**Background**
Research groups that teach robots two-handed household work need many hours of recorded manipulation. They want a dual-arm tabletop manipulation station: two six-axis arms with grippers and cameras, ready to bolt to an ordinary worktop. We are a small robot machine shop and expect to build 50 stations a year.

**Goals**
- Each hand holds 1.5 kg continuously, with the arm stretched out level.
- Reach is at least 750 mm from shoulder to fingertips.
- With the hand pointing straight down, both arms reach every point at table height in a shared zone 200 mm wide, from 150 to 450 mm in front of the station.
- Every arm joint turns at 150 deg/s or more.
- The grippers take objects up to 70 mm wide and squeeze with 60 N a finger.
- A camera at each hand sees the fingertips. A third looks down from at least 650 mm.

**Constraints**
- The footprint on the table is at most 900 x 150 mm. The top may be drilled for M6.
- The station weighs at most 18 kg, for two people to carry.
- The laboratory's control box gives each arm 24 V at 20 A, 50 A for two seconds, and a CAN bus. Its stop button halts the drives, then cuts the power half a second later.
- If power fails, a stretched, loaded arm may sink, but no joint faster than 30 deg/s.
- The cameras are 80 x 23 x 23 mm and weigh 65 g, with two M3 threads 45 mm apart in one long side and their own USB leads.
- Use is indoors and dry, at 15 to 30 °C, with crumbs and light dust.
- Parts and labour should stay under €12,000 a station.
- There is no money for moulding or casting tools. Machined work is held in ordinary vices and chucks, and two fitters do all assembly.

## Design

**What the arm has to carry**

The hard case is an arm stretched out level with 1.5 kg in its fingers. The load's centre is 843 mm from the shoulder, 528 mm from the elbow and 170 mm from the wrist pitch axis. The load alone asks 1.5 x 9.81 x 0.843 = 12.4 N m of the shoulder. With the arm's own weight I estimate:

| Axis | Needed, N m | Rated / peak, N m |
|---|---|---|
| Base turn | no gravity load | 14.5 / 36 |
| Shoulder | 28.7 | 29 / 72 |
| Elbow | 14.4 | 14.5 / 36 |
| Forearm roll, hand bent sideways | 3.4 | 3.5 / 10 |
| Wrist pitch | 3.4 | 3.5 / 10 |
| Tool roll, load 30 mm off centre | 0.44 | 3.5 / 10 |

**Standing on the table**

1. *Bolted plates, no ballast.* A free-standing arm on a foot 126 mm across would tip unless it weighed 28.7 / (9.81 x 0.063) = 46 kg with its load. The limit is 18 kg for the whole station. So each arm stands on a 6 mm aluminium plate with four M6 bolts, and a rail between the plates sets their spacing and carries the camera pole.

2. *Bases 600 mm apart.* With the hand vertical, an arm covers 219 to 670 mm from its base axis. At 600 mm spacing the shared zone's corners lie 250 to 602 mm away. At 800 mm the far corner is 673 mm away, out of reach. At 400 mm the near corner is at 180 mm, inside the folding limit. These figures count the zone from the line through the bases. Counted from the plates' front edge, 63 mm ahead, its corners at 600 mm spacing lie 292 to 651 mm away, also within reach.

3. *Links of 315 and 358 mm.* With 69 mm from wrist to tool flange and 115 mm to the fingertips, reach is 857 mm.

**Sixteen drives on a tight budget**

4. *Two drive sizes, built here.* Six axes and a gripper need sixteen motors a station, because the shoulder takes two. Spending the whole €12,000 on them would leave only €750 each. I therefore buy motors, gear sets and bearings, and make the housings in two sizes, 400 of each a year. The large size serves base, shoulder and elbow; the small one serves wrist and gripper.

5. *Two large modules at the shoulder.* One is rated for half the load and gives its peak for only two seconds. A third, bigger size would add another set of parts for just 100 a year. Two modules face each other with the upper arm between them.

6. *Ratio 36:1.* The large motor gives 0.45 N m, or 0.45 x 36 x 0.9 = 14.6 N m at the output. At 25:1 it gives 10 N m, too little for the elbow. At 60:1 and 150 deg/s its back voltage is 0.15 x 157 = 23.6 V, which leaves nothing for current. At 36:1 and 180 deg/s it is 17 V. The small module uses 30:1; at 220 deg/s its back voltage is 0.095 x 115 = 11 V.

7. *Input gears nested in the motor.* The rotor runs outside the stator, so the input stage reaches into the stator's bore. A large module is 68 mm square and 52.5 mm long to its mounting face. A crossed roller bearing carries the output. At the base, a needle thrust bearing of 70 x 95 mm takes most of the tilting moment.

**When the power fails**

8. *Electrical braking.* Holding brakes would add cost and length to every drive, and the brief allows sinking, so I tried to do without. Without power, transistors on each large driver board load the motor with a resistor, then short it. A stretched, loaded module then draws 14.4 / 36 / 0.15 = 2.7 A and sinks at 2.7 x 0.87 / 0.15 / 36 = 0.43 rad/s, or 25 deg/s. That is with cold windings; 50 K warmer, their resistance is a fifth higher and the arm sinks at 30 deg/s. Folded, the arm lies on hardened stop pins.

**Links and hands**

9. *Extruded tube, 35 x 30 x 2 mm.* A solid bar of that size weighs over four times as much. The weakest section is at the upper arm's 20 mm cable hole. Even with the shoulder's full 72 N m peak there, stress is 72,000 x 17.8 / 23,200 = 55 MPa. The hole's edge can triple that to 165 MPa, just under the 170 MPa yield of 6063-T6; fatigue under repeated peaks has yet to be worked out before release. Milled tongues are screwed and bonded into the tubes.

10. *Racks and one pinion in the gripper.* A 65 mm finger on a pivot would lean asin(41 / 65) = 39 degrees at full opening. Two racks on a 28 mm pinion, with the fingers on a linear guide, keep them parallel over 82 mm. At 2 N m each finger gets 2 / 0.028 = 71 N.

11. *Wrist camera tilted 30 degrees.* It sits 48 mm off the tool axis and 19 mm behind the gripper frame's rear face. Its line of sight passes the axis, 8 mm to one side, at 48 / tan 30 - 19 = 64 mm, level with the fingertips.

**Power and cables**

All eight drives of an arm draw 4 x 3 + 4 x 1.4 = 17.6 A rated and 48 A at peak. The base holds a 20 A time-lag fuse and a chopper for braking energy. The base module has a short lead of its own; one harness with two power and two CAN cores runs on through the other seven. It comes in three plugged sections, so a damaged one can be changed alone. It loops outside at the joints and runs inside part of the upper arm. Camera leads run separately.

**Making**

- Rail and base plates: 6 mm 6061-T6, laser cut, countersunk below so that they lie flat.
- Module housings, turntable, shoulder cheeks and horns, link fittings, wrist, tool flange, gripper frame and jaw plates: 6061-T6, milled. Bearing seat, gear seat and centring recess of a front housing are bored in one set-up.
- Stator carriers, rotor discs, pole foot and sleeve: 6061-T6, turned. The base housing is turned, then milled.
- Link and pole tubes: 6063-T6, sawn; the links and upper pole are also drilled.
- Shoulder covers, elbow lid, gripper hood, pinion guard, fingers, camera holders, connector panel and plug guard: PA12, printed from powder, which needs no tool.
- Pinion: C45, hobbed. Racks: 7075-T6, milled and toothed. Finger pads: NBR sheet, laser cut.
- Bought: motors, gear sets, bearings, linear guides, cameras, connectors and screws. Driver and inlet boards are made to our layout.

**Assembly and service**

1. Build the module cores on the bench; close the large ones with board and cover.
2. Fit the base module and connector panel in the base, and screw it to its plate.
3. Add thrust bearing and turntable. Set both shoulder modules loose in the turntable's guideway, slide them up to the upper arm, then tighten.
4. Add elbow and forearm. Build each wrist module on the cover already fitted to the arm.
5. Build the gripper and add its camera, then mesh both racks evenly and fit the jaws.
6. Couple the harness as each link goes on. At the end sweep every joint by hand, raise the pole and set the zeros.

Once the piece it drives is off and its plugs are out, a small module opens at its four tie screws. A large one comes out whole on four screws, after the cover or base plate behind it is off too.

**Check against the brief**

- Payload 1.5 kg, held continuously: not shown, and to be tested. The estimates leave about 1% at shoulder and elbow and 3% at the wrist, before the brakes' weight is added. About 100 g at the elbow uses up the shoulder's margin, so the motors must be sized again. Motor heating, about 8 W each in the large size, is untried and must first be worked out for a 30 °C room.
- Reach 750 mm: met, 857 mm.
- Shared zone: met; its farthest corner is 602 mm from a base, or 651 mm with the zone counted from the plates' front edge, of 670 mm.
- Joint speed 150 deg/s: met by calculation, 180 for large modules and 220 for small.
- Opening 70 mm: met, 82 mm. Squeeze 60 N: met by calculation, 71 N.
- Wrist view: aimed at the fingertips; the view at every opening is to be tested.
- Overhead camera at 650 mm: met, its lens is at 730 mm.
- Footprint 900 x 150 mm: met, 780 x 126 mm.
- Mass 18 kg: met by estimate, 14.4 kg as modelled; to be added up again with the brakes, new motors and gripper springs, for which 3.6 kg is left, and to be weighed.
- Supply: 17.6 A rated and 48 A at peak are within the limits, but must be added up again with the brakes' coils and the new motors.
- Sinking under 30 deg/s: missed. Shoulder and elbow manage 25 deg/s from rest with cold windings, but from full speed they first slow to about 80 deg/s. The wrist and gripper have no brake, so the hand can drop and let go. Before release, shoulder, elbow and wrist modules need spring-applied brakes, which also hold after a long rest but can be released by hand to free someone, and motors sized again for the added weight. The gripper needs a spring that keeps its fingers shut on a full load without power. The model doesn't have these brakes, the resized motors or the gripper spring yet.
- Dust and 15 to 30 °C: to be tested. The outputs have grease-filled gaps and no lip seals.
- €12,000: not costed. Two drive sizes, sawn tubes and tool-free plastics serve it, but parts, labour and the added brakes must be priced before release.
- Workshop: no piece we make needs a moulding or casting tool. Clamping in ordinary vices and chucks, and two fitters' hours for 50 stations a year, still have to be planned piece by piece.

Also open: the brake's stored charge may last only half a minute, so an arm lifted by hand after a long rest sinks at 65 to 80 deg/s. That misses the limit until the spring-applied brakes are in. Park it folded. A full load must be gripped within about 30 mm of its centre sideways, but only 0.1 / (1.5 x 9.81) = 7 mm lengthways, or elbow and wrist exceed their rating; the new motors must widen this. The arms can reach the pole and each other, so the control must keep them apart.

design.py (build123d, millimetres) builds the pieces and their assembly, and ends with product, the parts list, where each made piece names the folder of its shop programs. Its other words: bodies: what moves as one, the first standing still; joins: how the copies of a body hold; joints: a tree, each at 0 in the pose drawn; stops: copies that meet at the end of a range; couples: gears, screws, belts and cables; cables: drawn only; order: each copy with the way it comes from, and how far; show: about six seconds of the product at work; stands: false if it is held, hung or bolted down; mounted: what a wall, door or bench holds; yearly: how many are made in a year; spec: the ratings, loads, sizes and flows of such a product; drives: what moves each axis; tools: tool points with their payload. Part 1 of 3:

FILE: design.py
"""Dual-arm tabletop manipulation station: two six-axis arms with rack grippers and wrist cameras, and a camera pole on a rail between them."""
import math
from collections import defaultdict
from types import SimpleNamespace

from build123d import *


# ---------------------------------------------------------------- axes
BASE_SPACING, BASE_HEADING = 600, -75
SHOULDER_HEIGHT, UPPER_ARM, FOREARM = 144, 315, 358
ELBOW_FOLD = 38  # angle between the links at the rest pose
RANGES = {"base": (-165, 165), "shoulder": (0, 200), "elbow": (0, 230), "forearm roll": (-90, 90), "wrist pitch": (-90, 90), "tool roll": (-120, 120)}
POSES = {"left": (26, 120, 50, 0, 58, 39), "right": (-15, 110, 45, -1, 76, 86)}
OPENINGS = {"left": 22, "right": 24}
PAYLOAD_KG = 1.5

# ---------------------------------------------------------------- fits and fasteners
CLEARANCE = {2: 2.4, 2.5: 2.9, 3: 3.4, 4: 4.5, 5: 5.5, 6: 6.6}
COUNTERBORE = {2: 4.4, 2.5: 5, 3: 6, 4: 8, 5: 9.5}
CAP_HEAD = {2: (3.8, 1.5), 2.5: (4.5, 2), 3: (5.5, 2.5), 4: (7, 3)}  # ISO 4762: head, key
BUTTON_HEAD = {3: (5.7, 1.65, 2), 4: (7.6, 2.2, 2.5), 5: (9.5, 2.75, 3)}  # ISO 7380: head, height, key
PAN_HEAD = {2.2: (4.2, 1.8), 2.9: (5.5, 2.4)}
PILOT_HOLE = {2.2: 1.7, 2.9: 2.3}
SUNK_HEAD = 11.2  # ISO 10642 M5
SLIP, PRESS, PILOT_PLAY, BOND, PRINT_PLAY = 0.02, 0.02, 0.04, 0.06, 0.3
BEARING_FIT = 0.005  # k5, under an inner ring
LEAD_IN, MILL_CORNER = 0.3, 3.25
SHIM_T, NIP = 0.3, 0.02  # a shim is peeled to the room measured for it, plus the nip
OVERTRAVEL, AT_REST = 2, -0.5  # degrees that a stop groove's arc runs past the range; at rest it ends short by the pin's play

# ---------------------------------------------------------------- harness
VOLTS, FUSE_AMPS = 24, 20
SUPPLY_CABLE, TRUNK_CABLE, WRIST_CABLE, MOTOR_LEAD = 6, 5, 4, 0.5
SOCKET_L, SOCKET_W, SOCKET_H, SOCKET_INSET, PLUG_NOSE = 8, 14, 5.2, 3.5, 6
TRUNK_W, TRUNK_H, POWER_PITCH, POWER_LEG = 18, 8, 11, 2.8  # the panel's sockets, and their two power contacts
MOTOR_SOCKET_L, MOTOR_SOCKET_W, MOTOR_SOCKET_H, MOTOR_NOSE = 5, 12, 3.4, 4
PLUG_HEAD, BUS_PLUG_T, WRIST_PLUG_T = (16, 10), 6.5, 4.5
PLUG_LUG, PLUG_LUG_T, PLUG_SCREW_Y, PLUG_SCREW_Z = (22, 8), 1.5, 8, -26
PLUG_SCREWS = [(y, PLUG_SCREW_Z) for y in (-PLUG_SCREW_Y, PLUG_SCREW_Y)]
EAR_T, EAR_W, EAR_HOLES = 2, 25, [(-SOCKET_L / 2, y) for y in (-9.8, 9.8)]
UPPER_SOCKET_X, FORE_SOCKET_X, ROLL_LOOP_R, ROLL_LOOP_ANGLE = 108, 213, 34, 130

# ---------------------------------------------------------------- joint modules
# z = 0 is the front of the output bearing, +z the output side, +x the side of the bus socket, -x that of the motor's lead.
FACE_Z, OUTPUT_Z = 1.5, 2
PILOT_D, PILOT_H, MOUNT_WALL, MOUNT_GRIP = 52, 1.5, 6, 3
ROLLER_W, ROTOR_BEARING = 5, (6, 13, 5)  # crossed roller bearing's width; ball bearing 686
SHAFT_D, MAGNET_H, AIR_GAP = ROTOR_BEARING[0], 2.5, 0.4
KNURL_BORE, KNURL_BITE = 5.5, 0.08
PILOT_BEARING, STEM_D = (2, 6, 3), 2.5  # ball bearing 692, and the sun's stem that reaches it
CLAMP_GAP, SEAL_GAP, RING_RELIEF = 0.2, 0.2, 0.5
RIB_D, LEAD_W, LEAD_GROOVE, LEAD_NOTCH = 6.6, 10, 0.9, 1.5
COVER_T, BOARD_T, POST_W, LID_HOLES = 10, 1.2, 6, [(0, 28), (0, -28)]


def square(pitch):
    return [(x * pitch / 2, y * pitch / 2) for x, y in ((1, 1), (-1, 1), (-1, -1), (1, -1))]


def polar(r, angle):
    return r * math.cos(math.radians(angle)), r * math.sin(math.radians(angle))


def bolt_circle(d, count, start=0):
    return [polar(d / 2, start + 360 * k / count) for k in range(count)]


def module_size(**sizes):
    m = SimpleNamespace(**sizes)
    m.split_z, m.flange_z = m.gear_z - m.flange_t / 2, m.gear_z - m.flange_t
    m.stack_z = m.flange_z - 0.5 - m.coil
    m.cover_z = m.rotor_z - 3
    m.board_z, m.back_z = m.cover_z - 1 - BOARD_T, m.cover_z - COVER_T
    m.socket_x, m.socket_z = m.side / 2 - SOCKET_INSET, m.board_z - SOCKET_H / 2
    m.motor_z, m.seat_d = m.board_z - MOTOR_SOCKET_H / 2, m.roller_od + SLIP
    m.ties, m.posts = square(m.tie_pitch), [(s * m.post_x, s * (m.room_w / 2 - 3.5)) for s in (1, -1)]
    m.screws, m.drive_pins = bolt_circle(m.circle, m.count, 180 / m.count), bolt_circle(m.circle, 2)
    m.ribs, m.stop = bolt_circle(m.roller_od - 2, 2, 90), [(side * m.stop_r, 0) for side in m.stop_sides]
    return m


LARGE = module_size(name="Large", side=68, corner=20, tie_pitch=50, tie=3, roller_id=40, roller_od=51, hub_d=44, hub_h=MOUNT_WALL,
                    gear_z=-16, flange_t=3, flange_d=65, bore=63, stage_d=32, stage_z=-26, gears=((9, 45), (5.4, 27)), ratio=36,
                    stator_id=36, stator_od=55, stack=10, coil=2.5, slots=18, rotor_od=61, rotor_z=-38, disc_t=3,
                    circle=30, count=6, screw=4, screw_l=12, grip=6, pin=3, stop_d=5, stop_l=14, stop_in=4.5, stop_r=30, stop_sides=(-1, 1), groove=3.5,
                    room_w=46, room_h=8.4, post_x=10, rated_amps=3, amps=8, rated=14.5, peak=36, speed=180)
SMALL = module_size(name="Small", side=44, corner=10, tie_pitch=33, tie=2.5, roller_id=20, roller_od=31, hub_d=23.5, hub_h=0,
                    gear_z=-12, flange_t=2, flange_d=41, bore=39.5, stage_d=18, stage_z=-17, gears=((5.4, 27), (3.6, 14.4)), ratio=30,
                    stator_id=21, stator_od=34, stack=6, coil=1.5, slots=12, rotor_od=38.5, rotor_z=-26, disc_t=2,
                    circle=14, count=4, screw=3, screw_l=8, grip=2.5, pin=2.5, stop_d=2.5, stop_l=8, stop_in=5.5, stop_r=18.7, stop_sides=(-1,), groove=2.4,
                    room_w=31, room_h=7.8, post_x=0, rated_amps=1.4, amps=4, rated=3.5, peak=10, speed=220)
LARGE_TIE_Z, SMALL_TIE_Z, GRIPPER_TIE_Z = -46, -4, 4  # seats of the tie screws' heads

# ---------------------------------------------------------------- rail and pole
PLATE_L, RAIL_W, RAIL_T = 180, 60, 6
PLATE_BOLTS, RAIL_BOLTS = ([(s * x, y) for s in (-1, 1) for y in (-18, 18)] for x in (75, 42))  # M6, into the table
POLE_D, POLE_WALL, POLE_PLAY = 25, 2, 0.3
POLE_TOP = 740
FOOT_D, FOOT_T, FOOT_BOSS, FOOT_H, FOOT_HOLES = 58, 10, 35, 36, bolt_circle(46, 3, 90)
SLEEVE_D, SLEEVE_H, SLEEVE_Z, SLEEVE_STOP, SLEEVE_SCREWS = 34, 48, 280, 2, (-13, 13)
FOOT_SCREW_Z, HEAD_D, HEAD_DEPTH, HEAD_REACH, HEAD_TILT = 24, 32, 26, 48, 62
LOWER_POLE, UPPER_POLE = SLEEVE_Z - SLEEVE_STOP / 2 - RAIL_T - FOOT_T, POLE_TOP - SLEEVE_Z - SLEEVE_STOP / 2

# ---------------------------------------------------------------- base and shoulder
BASE_D, BASE_H, BASE_EDGE, BASE_WALL, BASE_FLAT, FLAT_WALL = 118, 82, 10, 3.5, 48, 6
INDEX_D, INDEX_DEPTH = 6.5, 6
BASE_HOLES, BASE_BOSS, BASE_CORNER = bolt_circle(105, 4, 45), 11, 10.5
PANEL_W, PANEL_H, PANEL_T, PANEL_Z, PANEL_POST = 52, 58, 2.5, 38, 4
PANEL_HOLES, PANEL_SOCKETS = [(x, y) for x in (-21.5, 21.5) for y in (-24, 24)], (-12, 12)
PANEL_CABLES, CLEAT_X, CLEAT_Z = (SUPPLY_CABLE, TRUNK_CABLE), (-23, -15), 9
INLET_W, INLET_H, INLET_T, INLET_HOLES = 32, 40, 1.6, [(x, y) for x in (-12.6, 12.6) for y in (-16.5, 16.5)]
BLOCK, BLOCK_W, BLOCK_EDGE, SHELL = 92, 184, 12, 2
CHEEK_Y, CHEEK_WEB, CHEEK_FOOT, CHEEK_FOOT_H, CHEEK_SCREW, CHEEK_SCREW_Y = 31, 3, 9, 8, 39, 35  # CHEEK_Y is where the modules' faces lie
THRUST_ID, THRUST_OD, THRUST_H, THRUST_WASHER = 70, 95, 6, 1  # AXK 7095 between two AS 7095
NECK_D, DECK_L, DECK_T, DECK_LIP, DECK_POCKET = 99, 98, 6, 3, 54
HORN_D, HORN_W, HORN_T, HORN_L, HORN_LIP, HORN_SCREWS = 70, 36, 4, 96, 2, (61, 89)
STOP_FLANGE = LARGE.hub_h + LARGE.groove + 1.5  # the back of a disc that holds a stop groove

# ---------------------------------------------------------------- links
TUBE_W, TUBE_H, TUBE_WALL, TONGUE_PLAY = 35, 30, 2, 0.3
TONGUE_L, TONGUE_BORE, TONGUE_SCREWS = 35, 18, (7, 29)
ROOT_BORE, UPPER_START = 24, 20
GROMMET_X, GROMMET_HOLE = 160, 20
ELBOW_SIDE, ELBOW_EDGE, ELBOW_NECK, ELBOW_NECK_W, ELBOW_FACE, ELBOW_BAY, LID_T = 74, 18, 52, 42, 23, 30, 2.5
ELBOW_STOP = 1  # the elbow's pin takes the second hole, so that its groove spares the forearm plate's neck
FORE_PLATE_T, FORE_FROM, FORE_TAPER, FORE_START, FORE_H, FORE_SIDE = 8, 58, 106, 124, 38, 25
FORE_SCREWS, FORE_KEY = [(x, y) for x in (64, 100) for y in (-12, 12)], (22, 28, 2)
FORE_WALL, FORE_THREAD = 3, 11
TIE_X, TIE_W, TIE_T = 168, 3.6, 1
LINK_MID = FACE_Z - ELBOW_FACE  # the links' middle plane, along the elbow module
FORE_FACE = OUTPUT_Z + LARGE.hub_h - LINK_MID

# ---------------------------------------------------------------- wrist
ROLL_FLANGE, WRIST_FOOT, WRIST_FOOT_T, YOKE_REACH = 6, 28, 5.5, 28
YOKE_GAP, YOKE_T, YOKE_W, IDLER_D, SIDE_SCREWS = 42, 6, 32, 26, (-8, 8)
GUARD_L, GUARD_W, GUARD_H, GUARD_GRIP = 32, 30, 12, 4.5
FLANGE_D, FLANGE_T, FLANGE_PIN, FLANGE_PIN_AT, FLANGE_PIN_IN = 32, 10, (4, 8), (12, 0), 6
DIMPLE_D, DIMPLE_Z, DIMPLE_DRILL, DIMPLE_DEPTH = 6, 5.5, 2.2, 4
CONE_SCREW, CONE_TIP, CONE_DRAW = (5, 8), 1, 0.4  # the screws stand beyond their dimples, and so draw the gripper on to the flange's face
FORE_END = FOREARM - WRIST_FOOT - OUTPUT_Z + SMALL.back_z - ROLL_FLANGE
SIDE_SCREW_Z = SMALL.back_z + COVER_T / 2
PITCH_Z0 = YOKE_GAP / 2 - OUTPUT_Z  # the pitch module's origin, from the links' middle plane
IDLER_Z = OUTPUT_Z - YOKE_GAP
IDLER_FLOAT = 0.2  # end play of the yoke's 686 bearing in its H7 bore

# ---------------------------------------------------------------- gripper: z = 0 on its module's face, +x toward the camera
STROKE, FRAME_T, FRAME_L, FRAME_BACK, FRAME_BEAM, FRAME_NOSE_W = 82, 5, 150, -40, 29, 64
GEAR_MODULE, TEETH, PRESSURE_ANGLE, BACKLASH, PINION_Z, PINION_W, PINION_BORE = 1, 28, 20, 0.08, 5, 7, 5.5
PITCH_R = GEAR_MODULE * TEETH / 2
RACK_FROM, RACK_TO, RACK_BACK, RACK_H, RACK_PAD, RACK_HOLE = -48.5, 26.5, 8, 6, 2.5, 4.7
SHIELD_W, SHIELD_T, SHIELD_GRIP, SHIELD_SCREWS = 30.5, 1.5, 2, [(8, 17.6), (-8, -17.6)]
GUIDE_X, GUIDE_L, GUIDE_W, GUIDE_H, GUIDE_PITCH, GUIDE_SCREWS = -33, 140, 9, 6.5, 20, (-60, 0, 60)  # MGN9 rail
CARRIAGE_L, CARRIAGE_W, CARRIAGE_H, CARRIAGE_HOLES = 29, 20, 10, [(x, y) for x in (-7.5, 7.5) for y in (-5, 5)]  # MGN9C
JAW_Y, JAW_W, JAW_T, JAW_SEAT, JAW_PAIR = 15, 20, 5.5, 0.8, (-5, 5)
JAW_Z = FRAME_T + CARRIAGE_H
JAW_STOP, JAW_STEP_X, JAW_STEP_T = 3, 14, 2.5
STOP_Y = JAW_Y + (STROKE + CARRIAGE_L + JAW_STOP) / 2
FINGER_L, FINGER_ROOT, FINGER_TIP, PAD_L, PAD_T = 45, (24, 21), (12, 4), 28, 1.5
FINGER_SCREWS, FINGER_INSET = (-6, 6), 5.5  # near the gripping face, far from the heel that the finger tips about
FINGER_Z = JAW_Z + JAW_T - JAW_SEAT
HOOD_L, HOOD_TOP, HOOD_H, HOOD_END, HOOD_WALL, HOOD_SCREWS = 138, 84, 22, 5, 1.6, [(-16, -36), (-16, 36)]
FERRITE_X, FERRITE_D, FERRITE_L = 175, 12, 36  # on the camera's lead, beside the upper arm
CAMERA_L, CAMERA_SIDE, CAMERA_SCREWS, CAMERA_AT, CAMERA_TILT = 80, 23, (-22.5, 22.5), (48, -8, -19), 30
BRACKET_W, BRACKET_T, BRACKET_LEG, BRACKET_SCREWS = 56, 3.5, 13, [(15, -27), (15, 27)]
BRUSH_L, BRUSH_H, BRISTLES, BRUSH_FLARE = 40, 20, 38, 6
PAN_W, PAN_L, PAN_H, PAN_CORNER, PAN_WALL, PAN_BACK, HANDLE_END, HANDLE_H = 216, 132, 58, 48, 2, 81, -42, 14
PAN_FLOOR, HANDLE_RISE = 70, 14


# ================================================================ features that many pieces share
def boss(d, z0, z1, at=((0, 0),), on=Plane.XY, mode=Mode.ADD):
    with Locations(*[on.location * Pos(x, y, (z0 + z1) / 2) for x, y in at]):
        Cylinder(d / 2, abs(z1 - z0), mode=mode)


def bore(d, z0, z1, at=((0, 0),), on=Plane.XY):
    boss(d, z0, z1, at, on, Mode.SUBTRACT)


def block(x, y, z, on=Plane.XY, mode=Mode.ADD):
    with Locations(on.location * Pos(*[sum(span) / 2 for span in (x, y, z)])):
        Box(*[abs(b - a) for a, b in (x, y, z)], mode=mode)


def taper(d0, z0, d1, z1, at=((0, 0),), mode=Mode.ADD):
    with Locations(*[(x, y, (z0 + z1) / 2) for x, y in at]):
        Cone(*((d0 / 2, d1 / 2) if z0 < z1 else (d1 / 2, d0 / 2)), abs(z1 - z0), mode=mode)


def seat(d, mouth, floor):
    """A bore with a lead-in at its mouth."""
    bore(d, mouth, floor)
    taper(d + 2 * LEAD_IN, mouth, d, mouth + math.copysign(LEAD_IN, floor - mouth), mode=Mode.SUBTRACT)


def spigot(d, root, end):
    """A boss with a lead-in at its end."""
    edge = end - math.copysign(LEAD_IN, end - root)
    boss(d, root, edge)
    taper(d, edge, d - 2 * LEAD_IN, end)


def slab(sketch, z0, z1, on=Plane.XY, mode=Mode.ADD):
    extrude(sketch.moved(on.offset(min(z0, z1)).location), abs(z1 - z0), dir=on.z_dir, mode=mode)


def pocket(sketch, z0, z1, on=Plane.XY):
    slab(sketch, z0, z1, on, Mode.SUBTRACT)


def rounded_box(w, h, r, at=(0, 0)):
    with BuildSketch() as s:
        with Locations(at):
            RectangleRounded(w, h, r)
    return s.sketch


def outline(points, r=0):
    with BuildSketch() as s:
        with BuildLine():
            Polyline(*points, close=True)
        make_face()
        if r:
            fillet(s.vertices(), r)
    return s.sketch


def both_sides(points):
    """A half outline and its mirror image about x."""
    return [(x, -y) for x, y in points] + points[::-1]


def corners(sketch, test):
    return sketch.vertices().filter_by(lambda v: test(v.X, v.Y))


ALONG_X = Plane.YZ  # its x, y, z are the piece's y, z, x
ALONG_Y = Plane.ZX  # its x, y, z are the piece's z, x, y


def tongue(on, length=TONGUE_L, screws=TONGUE_SCREWS, thread=4, bore_from=0):
    """The end of a fitting that is screwed into a link's tube, its play filled with structural epoxy; the plane's x lies along the tube's width."""
    with BuildPart() as plug:
        extrude(rounded_box(TUBE_W - 2 * TUBE_WALL - TONGUE_PLAY, TUBE_H - 2 * TUBE_WALL - TONGUE_PLAY, 2), length)
        chamfer(plug.edges().group_by(Axis.Z)[-1], 1)
    add(plug.part.moved(on.location))
    bore(TONGUE_BORE, bore_from, length, on=on)
    bore(thread, -TUBE_W / 2, TUBE_W / 2, [(0, z) for z in screws], Plane(on.location * ALONG_X.location))


def output_seat(m, top):
    """The hub of a driven piece, z = 0 just clear of the planet carrier: its ring centres on the carrier and clamps the bearing's inner ring."""
    boss(m.hub_d, -OUTPUT_Z, m.hub_h)
    seat(m.roller_id, -OUTPUT_Z, 0)
    bore(CLEARANCE[m.screw], 0, top, m.screws)
    bore(COUNTERBORE[m.screw], m.grip, top, m.screws)
    bore(m.pin + SLIP, 0, top, m.drive_pins)


def stop_groove(m, middle, travel, z=None, before=OVERTRAVEL, after=OVERTRAVEL):
    """The arc in which a module's stop pin runs."""
    z = m.hub_h if z is None else z
    with BuildSketch() as s:
        with BuildLine(mode=Mode.PRIVATE):
            arc = CenterArc((0, 0), m.stop_r, middle - travel / 2 - before, before + travel + after)
        SlotArc(arc, m.stop_d + 0.6)
    pocket(s.sketch, z, z + m.groove)


def module_seat(z=FACE_Z, stop=0):
    """Pilot bore, pin hole and sunk screws in a wall that a large module's face bears on at z."""
    seat(PILOT_D, z, z + MOUNT_WALL)
    bore(LARGE.stop_d + 0.1, z, z + MOUNT_WALL, [LARGE.stop[stop]])
    bore(CLEARANCE[3], z, z + MOUNT_WALL, LARGE.ties)
    bore(COUNTERBORE[3], z + MOUNT_GRIP, z + MOUNT_WALL, LARGE.ties)


def travel_of(axis):
    return RANGES[axis][1] - RANGES[axis][0]


# ================================================================ joint modules
def front_housing(m):
    with BuildPart() as p:
        slab(rounded_box(m.side, m.side, m.corner), m.split_z, FACE_Z)
        if m is LARGE:
            spigot(PILOT_D - PILOT_PLAY, FACE_Z, FACE_Z + PILOT_H)
            bore(m.tie, m.split_z, FACE_Z, m.ties)
        else:
            bore(CLEARANCE[m.tie], m.split_z, FACE_Z, m.ties)
            bore(COUNTERBORE[m.tie], SMALL_TIE_Z, FACE_Z, m.ties)
        bore(m.hub_d + 2 * SEAL_GAP, 0, FACE_Z + PILOT_H)  # grease-filled gap seal round the hub
        bore(m.roller_od - 4, 0, RING_RELIEF)
        seat(m.flange_d, m.split_z, m.gear_z)
        seat(m.seat_d, m.gear_z, 0)
        bore(RIB_D, m.gear_z, -ROLLER_W, m.ribs)
        bore(m.stop_d - PRESS, FACE_Z - m.stop_in - 1, FACE_Z, m.stop)
    return p.part


def barrel(m):
    with BuildPart() as p:
        slab(rounded_box(m.side, m.side, m.corner), m.cover_z, m.split_z)
        seat(m.bore, m.cover_z, m.split_z)
        seat(m.flange_d, m.split_z, m.flange_z)
        # The motor's lead leaves by a notch ahead of the rotor and runs down the outside in a groove.
        block((-m.side, 0), (-LEAD_W / 2, LEAD_W / 2), (m.flange_z - LEAD_NOTCH, m.split_z), mode=Mode.SUBTRACT)
        pocket(rounded_box(m.side, LEAD_W - 1 + 2 * MILL_CORNER, MILL_CORNER, (LEAD_GROOVE - m.side, 0)), m.cover_z, m.split_z)
        if m is SMALL:
            bore(2, 0, m.side / 2, PLUG_SCREWS, ALONG_X)
        bore(CLEARANCE[m.tie], m.cover_z, m.split_z, m.ties)
    return p.part


def stator_carrier(m):
    end = m.stage_z - ROTOR_BEARING[2] - 1
    with BuildPart() as p:
        spigot(m.flange_d - PILOT_PLAY, m.split_z, m.gear_z)
        spigot(m.flange_d - PILOT_PLAY, m.split_z, m.flange_z)
        boss(m.stator_id + 2, m.flange_z, m.stack_z)
        spigot(m.stator_id - BOND, m.stack_z, end)
        seat(m.stage_d, m.gear_z, m.stage_z)
        seat(ROTOR_BEARING[1], m.stage_z, end + 1)
        bore(ROTOR_BEARING[1] - 2, end, end + 1)
    return p.part


def yoke_bore(m):
    return m.rotor_od - m.disc_t


def rotor_disc(m):
    hub = m.stage_z - ROTOR_BEARING[2]
    with BuildPart() as p:
        boss(m.rotor_od, m.rotor_z, m.rotor_z + 1)
        spigot(yoke_bore(m) - BOND, m.rotor_z + 1, m.rotor_z + m.disc_t)
        boss(SHAFT_D + 4, m.rotor_z + m.disc_t, hub - 0.6)
        boss(SHAFT_D + 2.2, hub - 0.6, hub)
        seat(KNURL_BORE, hub, m.rotor_z)
        bore(SHAFT_D + 0.1, m.rotor_z, m.rotor_z + 1)  # seat of the encoder magnet
    return p.part


def board_outline(m, more=0):
    """A driver board with the tongues that carry its two sockets; with more, the room for it."""
    r, half = m.bore / 2 - 1.7 + more, m.room_w / 2 - 0.5 + more
    with BuildSketch() as s:
        Circle(r)
        Rectangle(m.side, 2 * half, mode=Mode.INTERSECT)
        fillet(corners(s, lambda x, y: abs(y) > half - 0.01), MILL_CORNER)
        for length, width, side in ((m.side / 2 - 0.5, SOCKET_W, Align.MIN), (m.socket_x + 0.5, MOTOR_SOCKET_W, Align.MAX)):
            Rectangle(m.side if more else length, width + 2 * more, align=(side, Align.CENTER))
            fillet(corners(s, lambda x, y: abs(abs(y) - width / 2 - more) < 0.01 and abs(x) < r), 1)
    return s.sketch


def cover_body(m, extra=0):
    """The rear cover of a module, with the room and the posts of the driver board."""
    with BuildSketch() as room:
        add(board_outline(m, 0.5))
        with Locations(*[(x, y + math.copysign(4, y)) for x, y in m.posts]):
            SlotCenterToCenter(8, POST_W, rotation=90, mode=Mode.SUBTRACT)
        fillet(corners(room, lambda x, y: any(abs(math.dist((x, y), post) - math.hypot(POST_W / 2, 3.5)) < 0.01 for post in m.posts)), MILL_CORNER)
    slab(rounded_box(m.side, m.side, m.corner), m.back_z - extra, m.cover_z)
    spigot(m.bore - 0.1, m.cover_z, m.cover_z + 1)
    pocket(board_outline(m, 0.5), m.board_z, m.cover_z + 1)
    pocket(room.sketch, m.cover_z - m.room_h, m.board_z)
    bore(2, m.board_z - 5.5, m.board_z, m.posts)
    if m is SMALL:
        bore(m.tie, m.cover_z - 8.5, m.cover_z, m.ties)


def side_threads(side):
    bore(3, side * SMALL.room_w / 2, side * SMALL.side / 2, [(SIDE_SCREW_Z, x) for x in SIDE_SCREWS], ALONG_Y)


def driver_board(m):
    with BuildPart() as p:
        extrude(board_outline(m), BOARD_T)
        bore(2.2, 0, BOARD_T, m.posts)
    return p.part


def make_large_front_housing():
    return front_housing(LARGE)


def make_small_front_housing():
    return front_housing(SMALL)


def make_large_barrel():
    return barrel(LARGE)


def make_small_barrel():
    return barrel(SMALL)


def make_large_stator_carrier():
    return stator_carrier(LARGE)


def make_small_stator_carrier():
    return stator_carrier(SMALL)


def make_large_rotor_disc():
    return rotor_disc(LARGE)


def make_small_rotor_disc():
    return rotor_disc(SMALL)


def make_large_driver_board():
    return driver_board(LARGE)


def make_small_driver_board():
    return driver_board(SMALL)


def make_large_cover():
    m = LARGE
    with BuildPart() as p:
        cover_body(m)
        bore(CLEARANCE[m.tie], m.back_z, m.cover_z, m.ties)
        bore(COUNTERBORE[m.tie], m.back_z, LARGE_TIE_Z, m.ties)
        bore(3, m.back_z, m.back_z + 8, LID_HOLES)
    return p.part


# ---------------------------------------------------------------- bought parts of the modules
def make_ring(inside, outside, width):
    with BuildPart() as p:
        boss(outside, 0, width)
        bore(inside, 0, width)
    return p.part


def make_ring_gear(m):
    """Both internal gears in one stepped ring, keyed by two ribs."""
    rim = NIP - ROLLER_W - SHIM_T
    with BuildPart() as p:
        boss(m.roller_od - SLIP, m.gear_z, rim)
        boss(RIB_D - 2 * SLIP, m.gear_z, rim - 0.2, m.ribs)
        boss(m.stage_d - BOND, m.stage_z + 0.5, m.gear_z)
        boss(ROTOR_BEARING[1] + 2, m.stage_z + 0.1, m.stage_z + 0.5)
        bore(m.gears[0][1] + 0.8, m.gear_z + 1, rim)
        bore(m.gears[1][1] + 0.6, m.stage_z + 1.3, m.gear_z + 1)
        bore(ROTOR_BEARING[1] - 2.5, m.stage_z, m.stage_z + 1.3)
    return p.part


def make_bearing_shim(m):
    return make_ring(m.roller_od - 4, m.roller_od - 0.1, SHIM_T)


def make_planet_carrier(m):
    """The output carrier with its planets, and the input stage's carrier and planets behind it; without teeth and as one body"""
    (sun_2, ring_2), (sun_1, ring_1) = m.gears
    web, rear = -ROLLER_W - 1.5, m.gear_z + 1.5
    with BuildPart() as p:
        spigot(m.roller_id - SLIP, 0, OUTPUT_Z - CLAMP_GAP)
        boss(m.roller_id + BEARING_FIT, -ROLLER_W, 0)
        boss(m.hub_d, web, -ROLLER_W)
        boss((ring_2 - sun_2) / 2, rear, web, bolt_circle((ring_2 + sun_2) / 2, 3))
        boss(sun_2 - 0.6, rear, web)
        boss(ring_1 - 1, m.gear_z - 0.5, rear)
        boss((ring_1 - sun_1) / 2, m.stage_z + 1.6, m.gear_z - 0.5, bolt_circle((ring_1 + sun_1) / 2, 3, 60))
        boss(m.pin, 0, OUTPUT_Z + m.pin + 1, m.drive_pins)
        bore(m.screw, web + 0.7, OUTPUT_Z, m.screws)
        seat(PILOT_BEARING[1] + SLIP, OUTPUT_Z - CLAMP_GAP, -ROLLER_W - CLAMP_GAP)
        bore(STEM_D + 0.4, m.stage_z, 0)
    return p.part


def make_sun_shaft(m):
    """The sun between the seats of the two rotor bearings, and a straight knurl for the rotor disc, drawn plain at its crests."""
    shoulder = m.stage_z - ROTOR_BEARING[2] + 0.2
    with BuildPart() as p:
        spigot(SHAFT_D + BEARING_FIT, m.stage_z, shoulder)
        spigot(KNURL_BORE + KNURL_BITE, shoulder, m.rotor_z + 1)
        boss(SHAFT_D + 2, m.stage_z, m.stage_z + 1)
        boss(m.gears[1][0] - 0.4, m.stage_z + 1, m.gear_z - 0.8)
        boss(STEM_D, m.gear_z - 0.8, -ROLLER_W)
        spigot(PILOT_BEARING[0] + BEARING_FIT, -ROLLER_W, PILOT_BEARING[2] - ROLLER_W + 1)
    return p.part


def make_stator(m):
    inner, outer = m.stator_id / 2 + 1.6, m.stator_od / 2 - 0.8
    with BuildPart() as p:
        boss(m.stator_od, -m.stack, 0)
        bore(2 * outer - 0.6, -m.stack, 0)
        boss(2 * inner + 0.6, -m.stack, 0)
        with Locations((0, 0, -m.stack / 2)):
            with PolarLocations((inner + outer) / 2 - 0.2, m.slots):
                Box(outer - inner + 0.4, 1.5 * math.pi * inner / m.slots, m.stack + 2 * m.coil)
        bore(m.stator_id, -m.stack, 0)
    return p.part


def make_magnet_ring(m):
    inner, outer, poles = m.stator_od / 2 + AIR_GAP, yoke_bore(m) / 2 + 0.1, m.slots + 2
    with BuildPart() as p:
        boss(m.rotor_od, m.rotor_z + 1, m.stack_z)
        bore(yoke_bore(m), m.rotor_z + 1, m.stack_z)
        with Locations((0, 0, m.stack_z - m.stack / 2)):
            with PolarLocations((inner + outer) / 2, poles):
                Box(outer - inner, 1.5 * math.pi * inner / poles, m.stack)
    return p.part


def make_encoder_magnet():
    with BuildPart() as p:
        boss(SHAFT_D, 0, MAGNET_H)
    return p.part


def plug_key(width, height):
    w, h = width / 2 - 1, height / 2 - 0.8
    return outline([(-w, -h), (w, -h), (w, 0), (w - h, h), (-w, h)])


def make_socket(width=SOCKET_W, height=SOCKET_H, length=SOCKET_L, nose=PLUG_NOSE):
    with BuildPart() as p:
        block((-length, 0), (-width / 2, width / 2), (-height / 2, height / 2))
        pocket(plug_key(width, height), -nose, 0, ALONG_X)
    return p.part


def make_cable_socket():
    """Ends a section of the harness; its ears are screwed to a link."""
    with BuildPart() as p:
        add(make_socket())
        slab(rounded_box(SOCKET_L, EAR_W, 2, (-SOCKET_L / 2, 0)), -SOCKET_H / 2, EAR_T - SOCKET_H / 2)
        pocket(plug_key(SOCKET_W, SOCKET_H), -PLUG_NOSE, 0, ALONG_X)
        bore(CLEARANCE[2], -SOCKET_H, 0, EAR_HOLES)
    return p.part


def make_plug(width=SOCKET_W, height=SOCKET_H, length=SOCKET_L):
    with BuildPart() as p:
        slab(rounded_box(width, height - 0.2, 1), 0, length, ALONG_X)
        slab(plug_key(width, height), -PLUG_NOSE + 0.2, 0, ALONG_X)
    return p.part


def make_bus_plug(thick=BUS_PLUG_T):
    """The bus runs through its moulded head, which shuts the cover's window."""
    with BuildPart() as p:
        add(make_plug(length=SOCKET_INSET))
        block((SOCKET_INSET, SOCKET_INSET + thick), *[(-v / 2, v / 2) for v in PLUG_HEAD])
        fillet(p.edges().filter_by(Axis.Z).group_by(Axis.X)[-1], 1.5)
    return p.part


def make_wrist_plug():
    """Its lug is screwed to the barrel, which takes the pull of the cable's loops."""
    on = ALONG_X.shift_origin((0, 0, -SMALL.socket_z))
    with BuildPart() as p:
        add(make_bus_plug(WRIST_PLUG_T))
        slab(rounded_box(*PLUG_LUG, 2, (0, PLUG_SCREW_Z)), SOCKET_INSET, SOCKET_INSET + PLUG_LUG_T, on)
        bore(CLEARANCE[2], SOCKET_INSET, SOCKET_INSET + PLUG_LUG_T, PLUG_SCREWS, on)
    return p.part


def make_motor_plug():
    """Its head fills the cover's second window, flush with the outside."""
    half, low, face = MOTOR_SOCKET_W / 2 + 0.3, -MOTOR_SOCKET_H / 2 - 2, SOCKET_INSET - 0.1
    with BuildPart() as p:
        block((0, face), (-half, half), (low, MOTOR_SOCKET_H / 2 - 0.1))
        block((0.7, face), (-half, half), (0, SMALL.cover_z - SMALL.motor_z - 0.2))
        slab(plug_key(MOTOR_SOCKET_W, MOTOR_SOCKET_H), -MOTOR_NOSE + 0.2, 0, ALONG_X)
        block((face - 1.5, face), (-3, 3), (low, low + 1.5), mode=Mode.SUBTRACT)  # notch to lever it out
    return p.part


# ================================================================ rail and pole
def base_frame(side):
    return Pos(side * BASE_SPACING / 2, 0, 0) * Rot(0, 0, BASE_HEADING)


PLATE_HOLES = [tuple((base_frame(0) * Pos(*hole)).position)[:2] for hole in BASE_HOLES]


def table_plate(sketch, bolts, sunk):
    extrude(sketch, RAIL_T)
    bore(CLEARANCE[6], 0, RAIL_T, bolts)
    bore(CLEARANCE[5], 0, RAIL_T, sunk)
    taper(SUNK_HEAD, 0, CLEARANCE[5], (SUNK_HEAD - CLEARANCE[5]) / 2, sunk, Mode.SUBTRACT)


def make_mounting_rail():
    """Carries the pole, and spaces the two base plates that butt against its ends."""
    with BuildPart() as p:
        table_plate(rounded_box(BASE_SPACING - PLATE_L, RAIL_W, 2), RAIL_BOLTS, FOOT_HOLES)
    return p.part


def make_base_plate():
    with BuildSketch() as s:
        RectangleRounded(PLATE_L, RAIL_W, 2)
        Circle(BASE_D / 2 + 4)
        fillet(corners(s, lambda x, y: abs(abs(y) - RAIL_W / 2) < 0.01 and abs(x) < PLATE_L / 2 - 10), 4)
    with BuildPart() as p:
        table_plate(s.sketch, PLATE_BOLTS, PLATE_HOLES)
    return p.part


def make_pole_foot():
    with BuildPart() as p:
        spigot(FOOT_D, 0, FOOT_T)
        spigot(FOOT_BOSS, FOOT_T, FOOT_H)
        seat(POLE_D + POLE_PLAY, FOOT_H, FOOT_T)
        bore(POLE_D - 5, 0, FOOT_T)
        bore(5, 0, FOOT_T, FOOT_HOLES)
        bore(4, 0, FOOT_BOSS, [(FOOT_SCREW_Z, 0)], ALONG_Y)
    return p.part


def make_lower_pole():
    return make_ring(POLE_D - 2 * POLE_WALL, POLE_D, LOWER_POLE)


def make_upper_pole():
    with BuildPart() as p:
        add(make_ring(POLE_D - 2 * POLE_WALL, POLE_D, UPPER_POLE))
        bore(PILOT_HOLE[2.9], 0, POLE_D, [(UPPER_POLE - HEAD_DEPTH / 2, 0)], ALONG_Y)
    return p.part


def make_pole_sleeve():
    with BuildPart() as p:
        for end in (-1, 1):
            spigot(SLEEVE_D, 0, end * SLEEVE_H / 2)
            seat(POLE_D + POLE_PLAY, end * SLEEVE_H / 2, end * SLEEVE_STOP / 2)
        bore(POLE_D - 5, -SLEEVE_STOP, SLEEVE_STOP)
        bore(4, 0, SLEEVE_D, [(z, 0) for z in SLEEVE_SCREWS], ALONG_Y)
    return p.part


HEAD_CAMERA = Plane((0, -HEAD_REACH, 0), x_dir=(0, *polar(1, 90 + HEAD_TILT)), z_dir=(0, *polar(1, 180 + HEAD_TILT)))
WRIST_CAMERA = Plane(Pos(*CAMERA_AT) * Rot(0, -CAMERA_TILT, 0))


def camera_pad(camera):
    """The plate that a camera's side is screwed to, and the room that the camera takes."""
    half, across = CAMERA_SIDE / 2, Plane(camera.location * ALONG_X.location)
    slab(rounded_box(BRACKET_W, CAMERA_SIDE, 3), -half - BRACKET_T, -half, across)
    block((-half, 3 * half), (-CAMERA_L, CAMERA_L), (-2 * half, half + 1), camera, Mode.SUBTRACT)
    bore(CLEARANCE[3], -half - BRACKET_T, -half, [(y, 0) for y in CAMERA_SCREWS], across)
    bore(COUNTERBORE[3] + 0.5, -half - BRACKET_T - 8, -half - BRACKET_T, [(y, 0) for y in CAMERA_SCREWS], across)


def make_pole_head():
    with BuildPart() as p:
        boss(HEAD_D, -HEAD_DEPTH, 3)
        slab(outline([(0, 2), (-HEAD_REACH, 2), (-HEAD_REACH + 5, -16), (0, -HEAD_DEPTH + 2)]), -5, 5, ALONG_X)
        boss(8, 0, HEAD_D / 2 + 0.5, [(-HEAD_DEPTH / 2, 0)], ALONG_Y)
        camera_pad(HEAD_CAMERA)
        seat(POLE_D + POLE_PLAY + PRINT_PLAY, -HEAD_DEPTH, 0)
        bore(CLEARANCE[3], 0, HEAD_D, [(-HEAD_DEPTH / 2, 0)], ALONG_Y)
    return p.part


def make_camera():
    with BuildPart() as p:
        slab(rounded_box(CAMERA_SIDE, CAMERA_L, 8), -CAMERA_SIDE / 2, CAMERA_SIDE / 2)
        fillet(p.edges().group_by(Axis.Z)[0], 2)
        pocket(rounded_box(CAMERA_SIDE - 3, CAMERA_L - 3, 6.5), CAMERA_SIDE / 2 - 0.5, CAMERA_SIDE / 2)
        bore(8, CAMERA_SIDE / 2 - 1.5, CAMERA_SIDE / 2, [(0, y) for y in (-28, -8, 16, 29)])
        bore(3, -CAMERA_SIDE / 2, -CAMERA_SIDE / 2 + 6, [(y, 0) for y in CAMERA_SCREWS], ALONG_X)
        pocket(rounded_box(2.6, 8.4, 1.2), CAMERA_L / 2 - 7, CAMERA_L / 2 + 1, ALONG_Y)  # USB-C socket
    return p.part


def make_usb_plug():
    with BuildPart() as p:
        slab(rounded_box(2.6, 8.4, 1.2), -6.5, 0, ALONG_Y)
        slab(rounded_box(6, 11, 2), 0, 14, ALONG_Y)
    return p.part


# ================================================================ base and shoulder
PANEL = Plane((0, -BASE_FLAT, PANEL_Z), x_dir=(1, 0, 0), z_dir=(0, -1, 0))


def base_drum():
    with BuildPart() as p:
        boss(BASE_D, 0, BASE_H)
        fillet(p.edges().sort_by(Axis.Z)[-1], BASE_EDGE)
    return p.part


def make_base_housing():
    with BuildSketch() as room:
        Circle(BASE_D / 2 - BASE_WALL)
        with Locations((0, FLAT_WALL - BASE_FLAT)):
            Rectangle(BASE_D, BASE_D, align=(Align.CENTER, Align.MAX), mode=Mode.SUBTRACT)
        with Locations(*BASE_HOLES):
            Circle(BASE_BOSS / 2, mode=Mode.SUBTRACT)
        fillet(corners(room, lambda x, y: abs(y) > 1), BASE_CORNER)
    with BuildPart() as p:
        add(base_drum())
        block((-BASE_D, BASE_D), (-BASE_D, -BASE_FLAT), (0, BASE_H), mode=Mode.SUBTRACT)
        pocket(room.sketch, 0, BASE_H - MOUNT_WALL)
        module_seat(BASE_H - MOUNT_WALL)
        bore(5, 0, 14, BASE_HOLES)
        bore(INDEX_D, BASE_H - INDEX_DEPTH, BASE_H, BASE_HOLES[:1])  # takes the gauge that zeroes the base axis
        pocket(rounded_box(INLET_W + 2, INLET_H + 2, MILL_CORNER), -FLAT_WALL - 1, 0, PANEL)
        bore(3, -FLAT_WALL - 2, 0, PANEL_HOLES, PANEL)
    return p.part


def make_connector_panel():
    with BuildPart() as p:
        extrude(rounded_box(PANEL_W, PANEL_H, 4), PANEL_T)
        chamfer(p.edges().group_by(Axis.Z)[-1], 0.8)
        slab(rounded_box(INLET_W + 1.4, INLET_H + 1.4, MILL_CORNER), -1.5, 0)  # rim that centres in the base's window
        pocket(rounded_box(INLET_W - 1, INLET_H - 1, 2), -1.5, 0)
        boss(POST_W, -PANEL_POST, 0, INLET_HOLES)
        bore(PILOT_HOLE[2.2], -PANEL_POST, 1.5, INLET_HOLES)
        for y in PANEL_SOCKETS:
            pocket(rounded_box(TRUNK_W + 1, TRUNK_H + 1, 0.5, (0, y)), 0, PANEL_T)
        for y, d in zip(PANEL_SOCKETS, PANEL_CABLES):  # cleats that take the cables' pull off the plugs
            block(CLEAT_X, (y - d / 2 - 2, y + d / 2 + 2), (PANEL_T, CLEAT_Z + 0.6 * d))
            bore(d, *CLEAT_X, [(y, CLEAT_Z)], ALONG_X)
            block(CLEAT_X, (y - 0.35 * d, y + 0.35 * d), (CLEAT_Z, CLEAT_Z + 0.6 * d), mode=Mode.SUBTRACT)
        bore(CLEARANCE[3], 0, PANEL_T, PANEL_HOLES)
    return p.part


def make_inlet_board():
    with BuildPart() as p:
        extrude(rounded_box(INLET_W, INLET_H, 3), INLET_T)
        bore(CLEARANCE[2], 0, INLET_T, INLET_HOLES)
        bore(POWER_LEG, 0, INLET_T, [(s * POWER_PITCH / 2, y) for s in (-1, 1) for y in PANEL_SOCKETS])
    return p.part


TURNTABLE_Z = RAIL_T + BASE_H - MOUNT_WALL - FACE_Z + OUTPUT_Z
DECK_Z = SHOULDER_HEIGHT - BLOCK / 2 - TURNTABLE_Z
DECK_HOLES = [(x, y) for y in (CHEEK_SCREW_Y, -CHEEK_SCREW_Y) for x in (-CHEEK_SCREW, CHEEK_SCREW)]


def make_turntable():
    foot, base_top = BLOCK - 2 * SHELL, RAIL_T + BASE_H - TURNTABLE_Z
    with BuildSketch() as race:
        Circle(THRUST_OD / 2 + 0.3)
        Circle(THRUST_ID / 2 - 0.1, mode=Mode.SUBTRACT)
    deck = rounded_box(DECK_L, 2 * (CHEEK_Y + CHEEK_FOOT), 3)
    with BuildSketch() as blend:
        add(deck)
        Circle(NECK_D / 2)
        fillet(corners(blend, lambda x, y: abs(math.hypot(x, y) - NECK_D / 2) < 0.01 and abs(y) > 1), 10)
    with BuildPart() as p:
        boss(NECK_D, LARGE.hub_h, DECK_Z - DECK_T)
        slab(blend.sketch, DECK_Z - DECK_T, DECK_Z - 0.5)
        slab(deck, DECK_Z - 0.5, DECK_Z + DECK_LIP)
        # One guideway holds both cheeks' feet in line; they slide in it up to the upper arm before they are tightened.
        block((-(foot + SLIP) / 2, (foot + SLIP) / 2), (-BLOCK, BLOCK), (DECK_Z, DECK_Z + DECK_LIP), mode=Mode.SUBTRACT)
        block((-BLOCK, BLOCK), (2 - CHEEK_Y, CHEEK_Y - 2), (DECK_Z, DECK_Z + DECK_LIP), mode=Mode.SUBTRACT)
        output_seat(LARGE, DECK_Z)
        bore(DECK_POCKET, DECK_Z - DECK_T + 2, DECK_Z)
        pocket(race.sketch, LARGE.hub_h, base_top + SHIM_T - NIP + THRUST_H)
        stop_groove(LARGE, 180, travel_of("base"))
        bore(4, DECK_Z - DECK_T, DECK_Z, DECK_HOLES)
    return p.part


def make_shoulder_cheek():
    """Lies as its module does: +x is up."""
    half, pad, web_z = BLOCK / 2, LARGE.side / 2, FACE_Z + MOUNT_WALL - CHEEK_WEB
    foot, toe = CHEEK_FOOT_H - half, half - SHELL
    with BuildSketch() as web:
        Rectangle(BLOCK, BLOCK)
        fillet(corners(web, lambda x, y: x > 0), BLOCK_EDGE)
    with BuildSketch() as land:
        add(outline(both_sides([(-half, toe), (foot, toe), (foot, pad), (pad, pad)])))
        fillet(corners(land, lambda x, y: x > 0), LARGE.corner)
        fillet(corners(land, lambda x, y: x < 0 and abs(y) < toe - 1), MILL_CORNER)
        chamfer(corners(land, lambda x, y: x < 1 - half), 0.5)  # lead-in to the turntable's guideway
    with BuildSketch() as sole:
        add(land.sketch)
        Rectangle(-2 * foot, BLOCK, mode=Mode.SUBTRACT)
    with BuildPart() as p:
        slab(web.sketch, web_z, FACE_Z + MOUNT_WALL)
        slab(land.sketch, FACE_Z, web_z)
        slab(sole.sketch, FACE_Z - CHEEK_FOOT, FACE_Z)
        module_seat()
        bore(CLEARANCE[4], -half, foot, [(y, FACE_Z + CHEEK_Y - CHEEK_SCREW_Y) for y in (-CHEEK_SCREW, CHEEK_SCREW)], ALONG_X)
    return p.part


def make_shoulder_cover():
    rim, end, half = FACE_Z + MOUNT_WALL - CHEEK_WEB - PRINT_PLAY, FACE_Z + CHEEK_Y - BLOCK_W / 2, BLOCK / 2
    with BuildPart() as p:
        slab(rounded_box(BLOCK, BLOCK, BLOCK_EDGE), end, rim)
        fillet(p.edges().group_by(Axis.Z)[0], 5)
        offset(amount=-SHELL, openings=p.faces().sort_by(Axis.Z)[-1])
        boss(11, end + 1, LARGE.back_z, LID_HOLES)
        bore(CLEARANCE[3], end, LARGE.back_z, LID_HOLES)
        bore(COUNTERBORE[3] + 0.5, end, LARGE.back_z - LID_T, LID_HOLES)
        block((-half, CHEEK_FOOT_H - half + PRINT_PLAY), (-half, half), (FACE_Z - CHEEK_FOOT - PRINT_PLAY, rim), mode=Mode.SUBTRACT)
        block((LARGE.side / 2 + BUS_PLUG_T + PRINT_PLAY, half - SHELL), (-SHELL, SHELL), (end + SHELL, LARGE.cover_z))  # keeps the plug in
        for s in (-1, 1):  # the rear slit slides over the harness and grips it in a cleat; the front one lets air in
            y, deep = s * (LARGE.side + BUS_PLUG_T) / 2, LARGE.socket_z - TRUNK_CABLE
            block((SHELL - half, -LARGE.side / 2 - 2), (y - TRUNK_CABLE, y + TRUNK_CABLE), (deep - SHELL, LARGE.rotor_z))
            pocket(rounded_box(TRUNK_CABLE, -deep, 1, (y, deep / 2)), -half, -LARGE.side / 2, ALONG_X)
            block((-SHELL / 2, SHELL / 2), (s * (LARGE.side / 2 + PRINT_PLAY), s * (half - 1)), (LARGE.rotor_z, LARGE.split_z))  # rib
        slab(rounded_box(BLOCK, BLOCK, BLOCK_EDGE), end, rim, mode=Mode.INTERSECT)
    return p.part


HORN_Z = CHEEK_Y + FACE_Z - OUTPUT_Z - TUBE_W / 2

def horn_outline(d):
    with BuildSketch() as s:
        Circle(d / 2)
        Rectangle(HORN_L, HORN_W, align=(Align.MIN, Align.CENTER))
        fillet(corners(s, lambda x, y: 0 < x < HORN_D / 2), 8)
        fillet(corners(s, lambda x, y: x > HORN_L - 1), 8)
    return s.sketch


def make_shoulder_horn():
    with BuildPart() as p:
        boss(HORN_D, LARGE.hub_h, HORN_Z - HORN_T)
        slab(horn_outline(HORN_D), HORN_Z - HORN_T, STOP_FLANGE)
        slab(horn_outline(LARGE.hub_d), STOP_FLANGE, HORN_Z)
        for s in (-1, 1):  # lips that pass the torque to the tube
            block((UPPER_START + 6, HORN_L - 8), (s * (TUBE_H + TONGUE_PLAY) / 2, s * HORN_W / 2), (HORN_Z, HORN_Z + HORN_LIP))
        output_seat(LARGE, HORN_Z)
        stop_groove(LARGE, 90 + travel_of("shoulder") / 2, travel_of("shoulder"), before=AT_REST)  # the folded arm lies on the pin
        bore(CLEARANCE[5], HORN_Z - HORN_T, HORN_Z, [(x, 0) for x in HORN_SCREWS])
    return p.part


def make_mirrored_shoulder_horn():
    with BuildPart() as p:
        add(make_shoulder_horn())
        mirror(about=Plane.XZ, mode=Mode.REPLACE)
    return p.part


# ================================================================ links: x along the link, z along the joint's axis
def tube_end(x, z=0):
    return Plane((x, 0, z), x_dir=(0, 0, 1), z_dir=(1, 0, 0))


def make_upper_arm_root():
    with BuildSketch() as eye:
        Circle(TUBE_H / 2)
        Rectangle(UPPER_START, TUBE_H, align=(Align.MIN, Align.CENTER))
        Circle(ROOT_BORE / 2, mode=Mode.SUBTRACT)
    with BuildPart() as p:
        slab(eye.sketch, -TUBE_W / 2, TUBE_W / 2)
        tongue(tube_end(UPPER_START), HORN_L - UPPER_START, [x - UPPER_START for x in HORN_SCREWS], 5)
    return p.part


UPPER_END = UPPER_ARM - ELBOW_NECK
UPPER_SCREWS = [UPPER_END - x for x in TONGUE_SCREWS]
FOREARM_SCREWS = [FORE_START + x for x in TONGUE_SCREWS] + [FORE_END - x for x in TONGUE_SCREWS]
UPPER_SOCKET = Plane((UPPER_SOCKET_X, (TUBE_H + SOCKET_H) / 2, 0), x_dir=(1, 0, 0), z_dir=(0, 1, 0))
FORE_SOCKET = Plane((FORE_SOCKET_X, 0, -(TUBE_W + SOCKET_H) / 2), x_dir=(1, 0, 0), z_dir=(0, 0, -1))


def tube(start, end, screws, socket):
    slab(rounded_box(TUBE_H, TUBE_W, TUBE_WALL), start, end, ALONG_X)
    block((start, end), *[(TUBE_WALL - v / 2, v / 2 - TUBE_WALL) for v in (TUBE_H, TUBE_W)], mode=Mode.SUBTRACT)
    bore(CLEARANCE[4], -TUBE_W, TUBE_W, [(x, 0) for x in screws])
    bore(PILOT_HOLE[2.2], -SOCKET_H / 2 - TUBE_WALL, 0, EAR_HOLES, socket)


def make_upper_arm_tube():
    with BuildPart() as p:
        tube(UPPER_START, UPPER_END, UPPER_SCREWS, UPPER_SOCKET)
        bore(CLEARANCE[5], -TUBE_W, TUBE_W, [(x, 0) for x in HORN_SCREWS])
        bore(GROMMET_HOLE, 0, TUBE_H, [(0, GROMMET_X)], ALONG_Y)
    return p.part


def make_grommet():
    with BuildPart() as p:
        boss(GROMMET_HOLE, -TUBE_WALL, 0)
        boss(GROMMET_HOLE + 4, 0, 1.2)
        boss(GROMMET_HOLE + 1.5, -TUBE_WALL - 1, -TUBE_WALL)
        bore(GROMMET_HOLE - 3, -TUBE_WALL - 1, 1.2)
    return p.part


def elbow_outline():
    half = ELBOW_SIDE / 2
    with BuildSketch() as s:
        add(outline(both_sides([(-half, half), (half - 11, half), (ELBOW_NECK, ELBOW_NECK_W / 2)])))
        fillet(corners(s, lambda x, y: x < ELBOW_NECK - 1), ELBOW_EDGE)
        fillet(corners(s, lambda x, y: x > ELBOW_NECK - 1), 3)
    return s.sketch


def make_elbow_housing():
    """Lies as its module does: +x points down the upper arm."""
    room = LARGE.side + 1
    with BuildSketch() as cavity:
        RectangleRounded(room, room, LARGE.corner + 0.5)
        Rectangle(ELBOW_NECK - 4, ELBOW_BAY, align=(Align.MIN, Align.CENTER))
        fillet(corners(cavity, lambda x, y: x > room / 2 + 1), 8.5)
    with BuildPart() as p:
        slab(elbow_outline(), LARGE.back_z, FACE_Z + MOUNT_WALL)
        pocket(cavity.sketch, LARGE.back_z, FACE_Z)
        module_seat(stop=ELBOW_STOP)
        tongue(tube_end(ELBOW_NECK, LINK_MID), bore_from=-6)
    return p.part


def make_elbow_lid():
    with BuildPart() as p:
        slab(elbow_outline(), -LID_T, 0)
        chamfer(p.edges().group_by(Axis.Z)[0], 1.2)
        slab(rounded_box(6, 12, 1.5, (ELBOW_NECK - 7 - PRINT_PLAY, 0)), 0, 8)  # key that sits in the bay and keeps the plug in
        bore(CLEARANCE[3], -LID_T, 0, LID_HOLES)
        pocket(rounded_box(8, EAR_W + 2, 2, (LARGE.side / 2 + 3, 0)), -LID_T, 0)  # passes the harness and its socket
    return p.part


def forearm_key(play=0):
    return rounded_box(FORE_KEY[0] - play, FORE_KEY[1] - play, 7, ((FORE_FROM + FORE_TAPER) / 2, 0))


def make_forearm_plate():
    top = LARGE.hub_h + FORE_PLATE_T
    with BuildSketch() as s:
        Circle(HORN_D / 2)
        add(outline(both_sides([polar(HORN_D / 2, 75), (FORE_FROM, FORE_H / 2), (FORE_TAPER, FORE_H / 2)])))
        fillet(corners(s, lambda x, y: abs(x - FORE_FROM) < 1), 30)
        fillet(corners(s, lambda x, y: x > FORE_TAPER - 1), 4)
    with BuildSketch() as rib:
        Circle(LARGE.hub_d / 2)
        Rectangle(FORE_TAPER, FORE_H, align=(Align.MIN, Align.CENTER))
        fillet(corners(rib, lambda x, y: 0 < x < FORE_FROM), 30)
        fillet(corners(rib, lambda x, y: x > FORE_TAPER - 1), 4)
    with BuildPart() as p:
        slab(s.sketch, LARGE.hub_h, STOP_FLANGE)
        slab(rib.sketch, STOP_FLANGE, top)
        slab(forearm_key(0.1), LARGE.hub_h - FORE_KEY[2], LARGE.hub_h)
        output_seat(LARGE, top)
        stop_groove(LARGE, 360 - ELBOW_FOLD - travel_of("elbow") / 2, travel_of("elbow"), after=AT_REST)  # the folded forearm lies on the pin
        bore(CLEARANCE[4], LARGE.hub_h, top, FORE_SCREWS)
        bore(COUNTERBORE[4], top - FORE_PLATE_T / 2, top, FORE_SCREWS)
    return p.part


def make_forearm_root():
    nose, near, far = TUBE_W / 2 + 2, FORE_FACE - FORE_THREAD - 2, FORE_WALL - FORE_SIDE
    with BuildPart() as p:
        plan = [(-FORE_SIDE, FORE_FROM), (FORE_FACE, FORE_FROM), (FORE_FACE, FORE_TAPER), (nose, FORE_START), (-nose, FORE_START), (-FORE_SIDE, FORE_TAPER)]
        slab(outline(plan), -FORE_H / 2, FORE_H / 2, ALONG_Y)
        hollow = rounded_box(near - far, FORE_START - FORE_FROM - 3 * FORE_WALL, 7, ((near + far) / 2, (FORE_FROM + FORE_START - FORE_WALL) / 2))
        pocket(hollow, -FORE_H / 2, FORE_H / 2 - FORE_WALL, ALONG_Y)
        pocket(forearm_key(), FORE_FACE - FORE_KEY[2] - 0.2, FORE_FACE)
        bore(4, FORE_FACE - FORE_THREAD, FORE_FACE, FORE_SCREWS)
        tongue(tube_end(FORE_START), bore_from=-10)
    return p.part


def make_forearm_tube():
    with BuildPart() as p:
        tube(FORE_START, FORE_END, FOREARM_SCREWS, FORE_SOCKET)
    return p.part


def make_cable_tie():
    """Round the forearm, over the camera's lead on top and the harness at the side."""
    h, w, cable = TUBE_H / 2, TUBE_W / 2, 4.6
    with BuildSketch() as band:
        inside = outline([(-h, w), (-h, -w), (-2, -w - cable), (2, -w - cable), (h, -w), (h + cable, -2), (h + cable, 2), (h, w)], 1.5)
        add(inside)
        offset(amount=TIE_T)
        add(inside, mode=Mode.SUBTRACT)
    with BuildPart() as p:
        slab(band.sketch, -TIE_W / 2, TIE_W / 2, ALONG_X)
        block((-3, 3), (-h - 4, -h - 0.2), (-3, 3))
    return p.part


# ================================================================ wrist
def make_roll_cover():
    with BuildPart() as p:
        cover_body(SMALL, ROLL_FLANGE)
        tongue(Plane((0, 0, SMALL.back_z - ROLL_FLANGE), x_dir=(1, 0, 0), z_dir=(0, 0, -1)))
    return p.part


FOOT_SCREWS = [(-SIDE_SCREW_Z - PITCH_Z0, y) for y in SIDE_SCREWS]
YOKE_SCREWS = [(YOKE_REACH + COVER_T / 2, y) for y in SIDE_SCREWS]
YOKE_REBATE = (SMALL.side - YOKE_GAP) / 2


def make_wrist_foot():
    pad, ledge = WRIST_FOOT - SMALL.side / 2, -SMALL.back_z - PITCH_Z0
    with BuildSketch() as s:
        Circle(SMALL.side / 2 - 0.5)
        Rectangle(SMALL.side / 2, YOKE_W, align=(Align.MIN, Align.CENTER))
        fillet(corners(s, lambda x, y: 0 < x < ledge), 7)
        fillet(corners(s, lambda x, y: x > ledge), 1.5)
    with BuildPart() as p:
        slab(s.sketch, 0, pad + 2)
        block((-SMALL.side, ledge), (-SMALL.side, SMALL.side), (pad, pad + 2), mode=Mode.SUBTRACT)  # leaves a ledge behind the pitch cover
        block((-SMALL.side, ledge - COVER_T + 0.5), (-SMALL.side, SMALL.side), (WRIST_FOOT_T, pad), mode=Mode.SUBTRACT)
        output_seat(SMALL, WRIST_FOOT_T)
        stop_groove(SMALL, 180, travel_of("forearm roll"))
        bore(CLEARANCE[3], 0, pad, FOOT_SCREWS)
        bore(COUNTERBORE[3], -OUTPUT_Z, pad - SMALL.grip, FOOT_SCREWS)
    return p.part
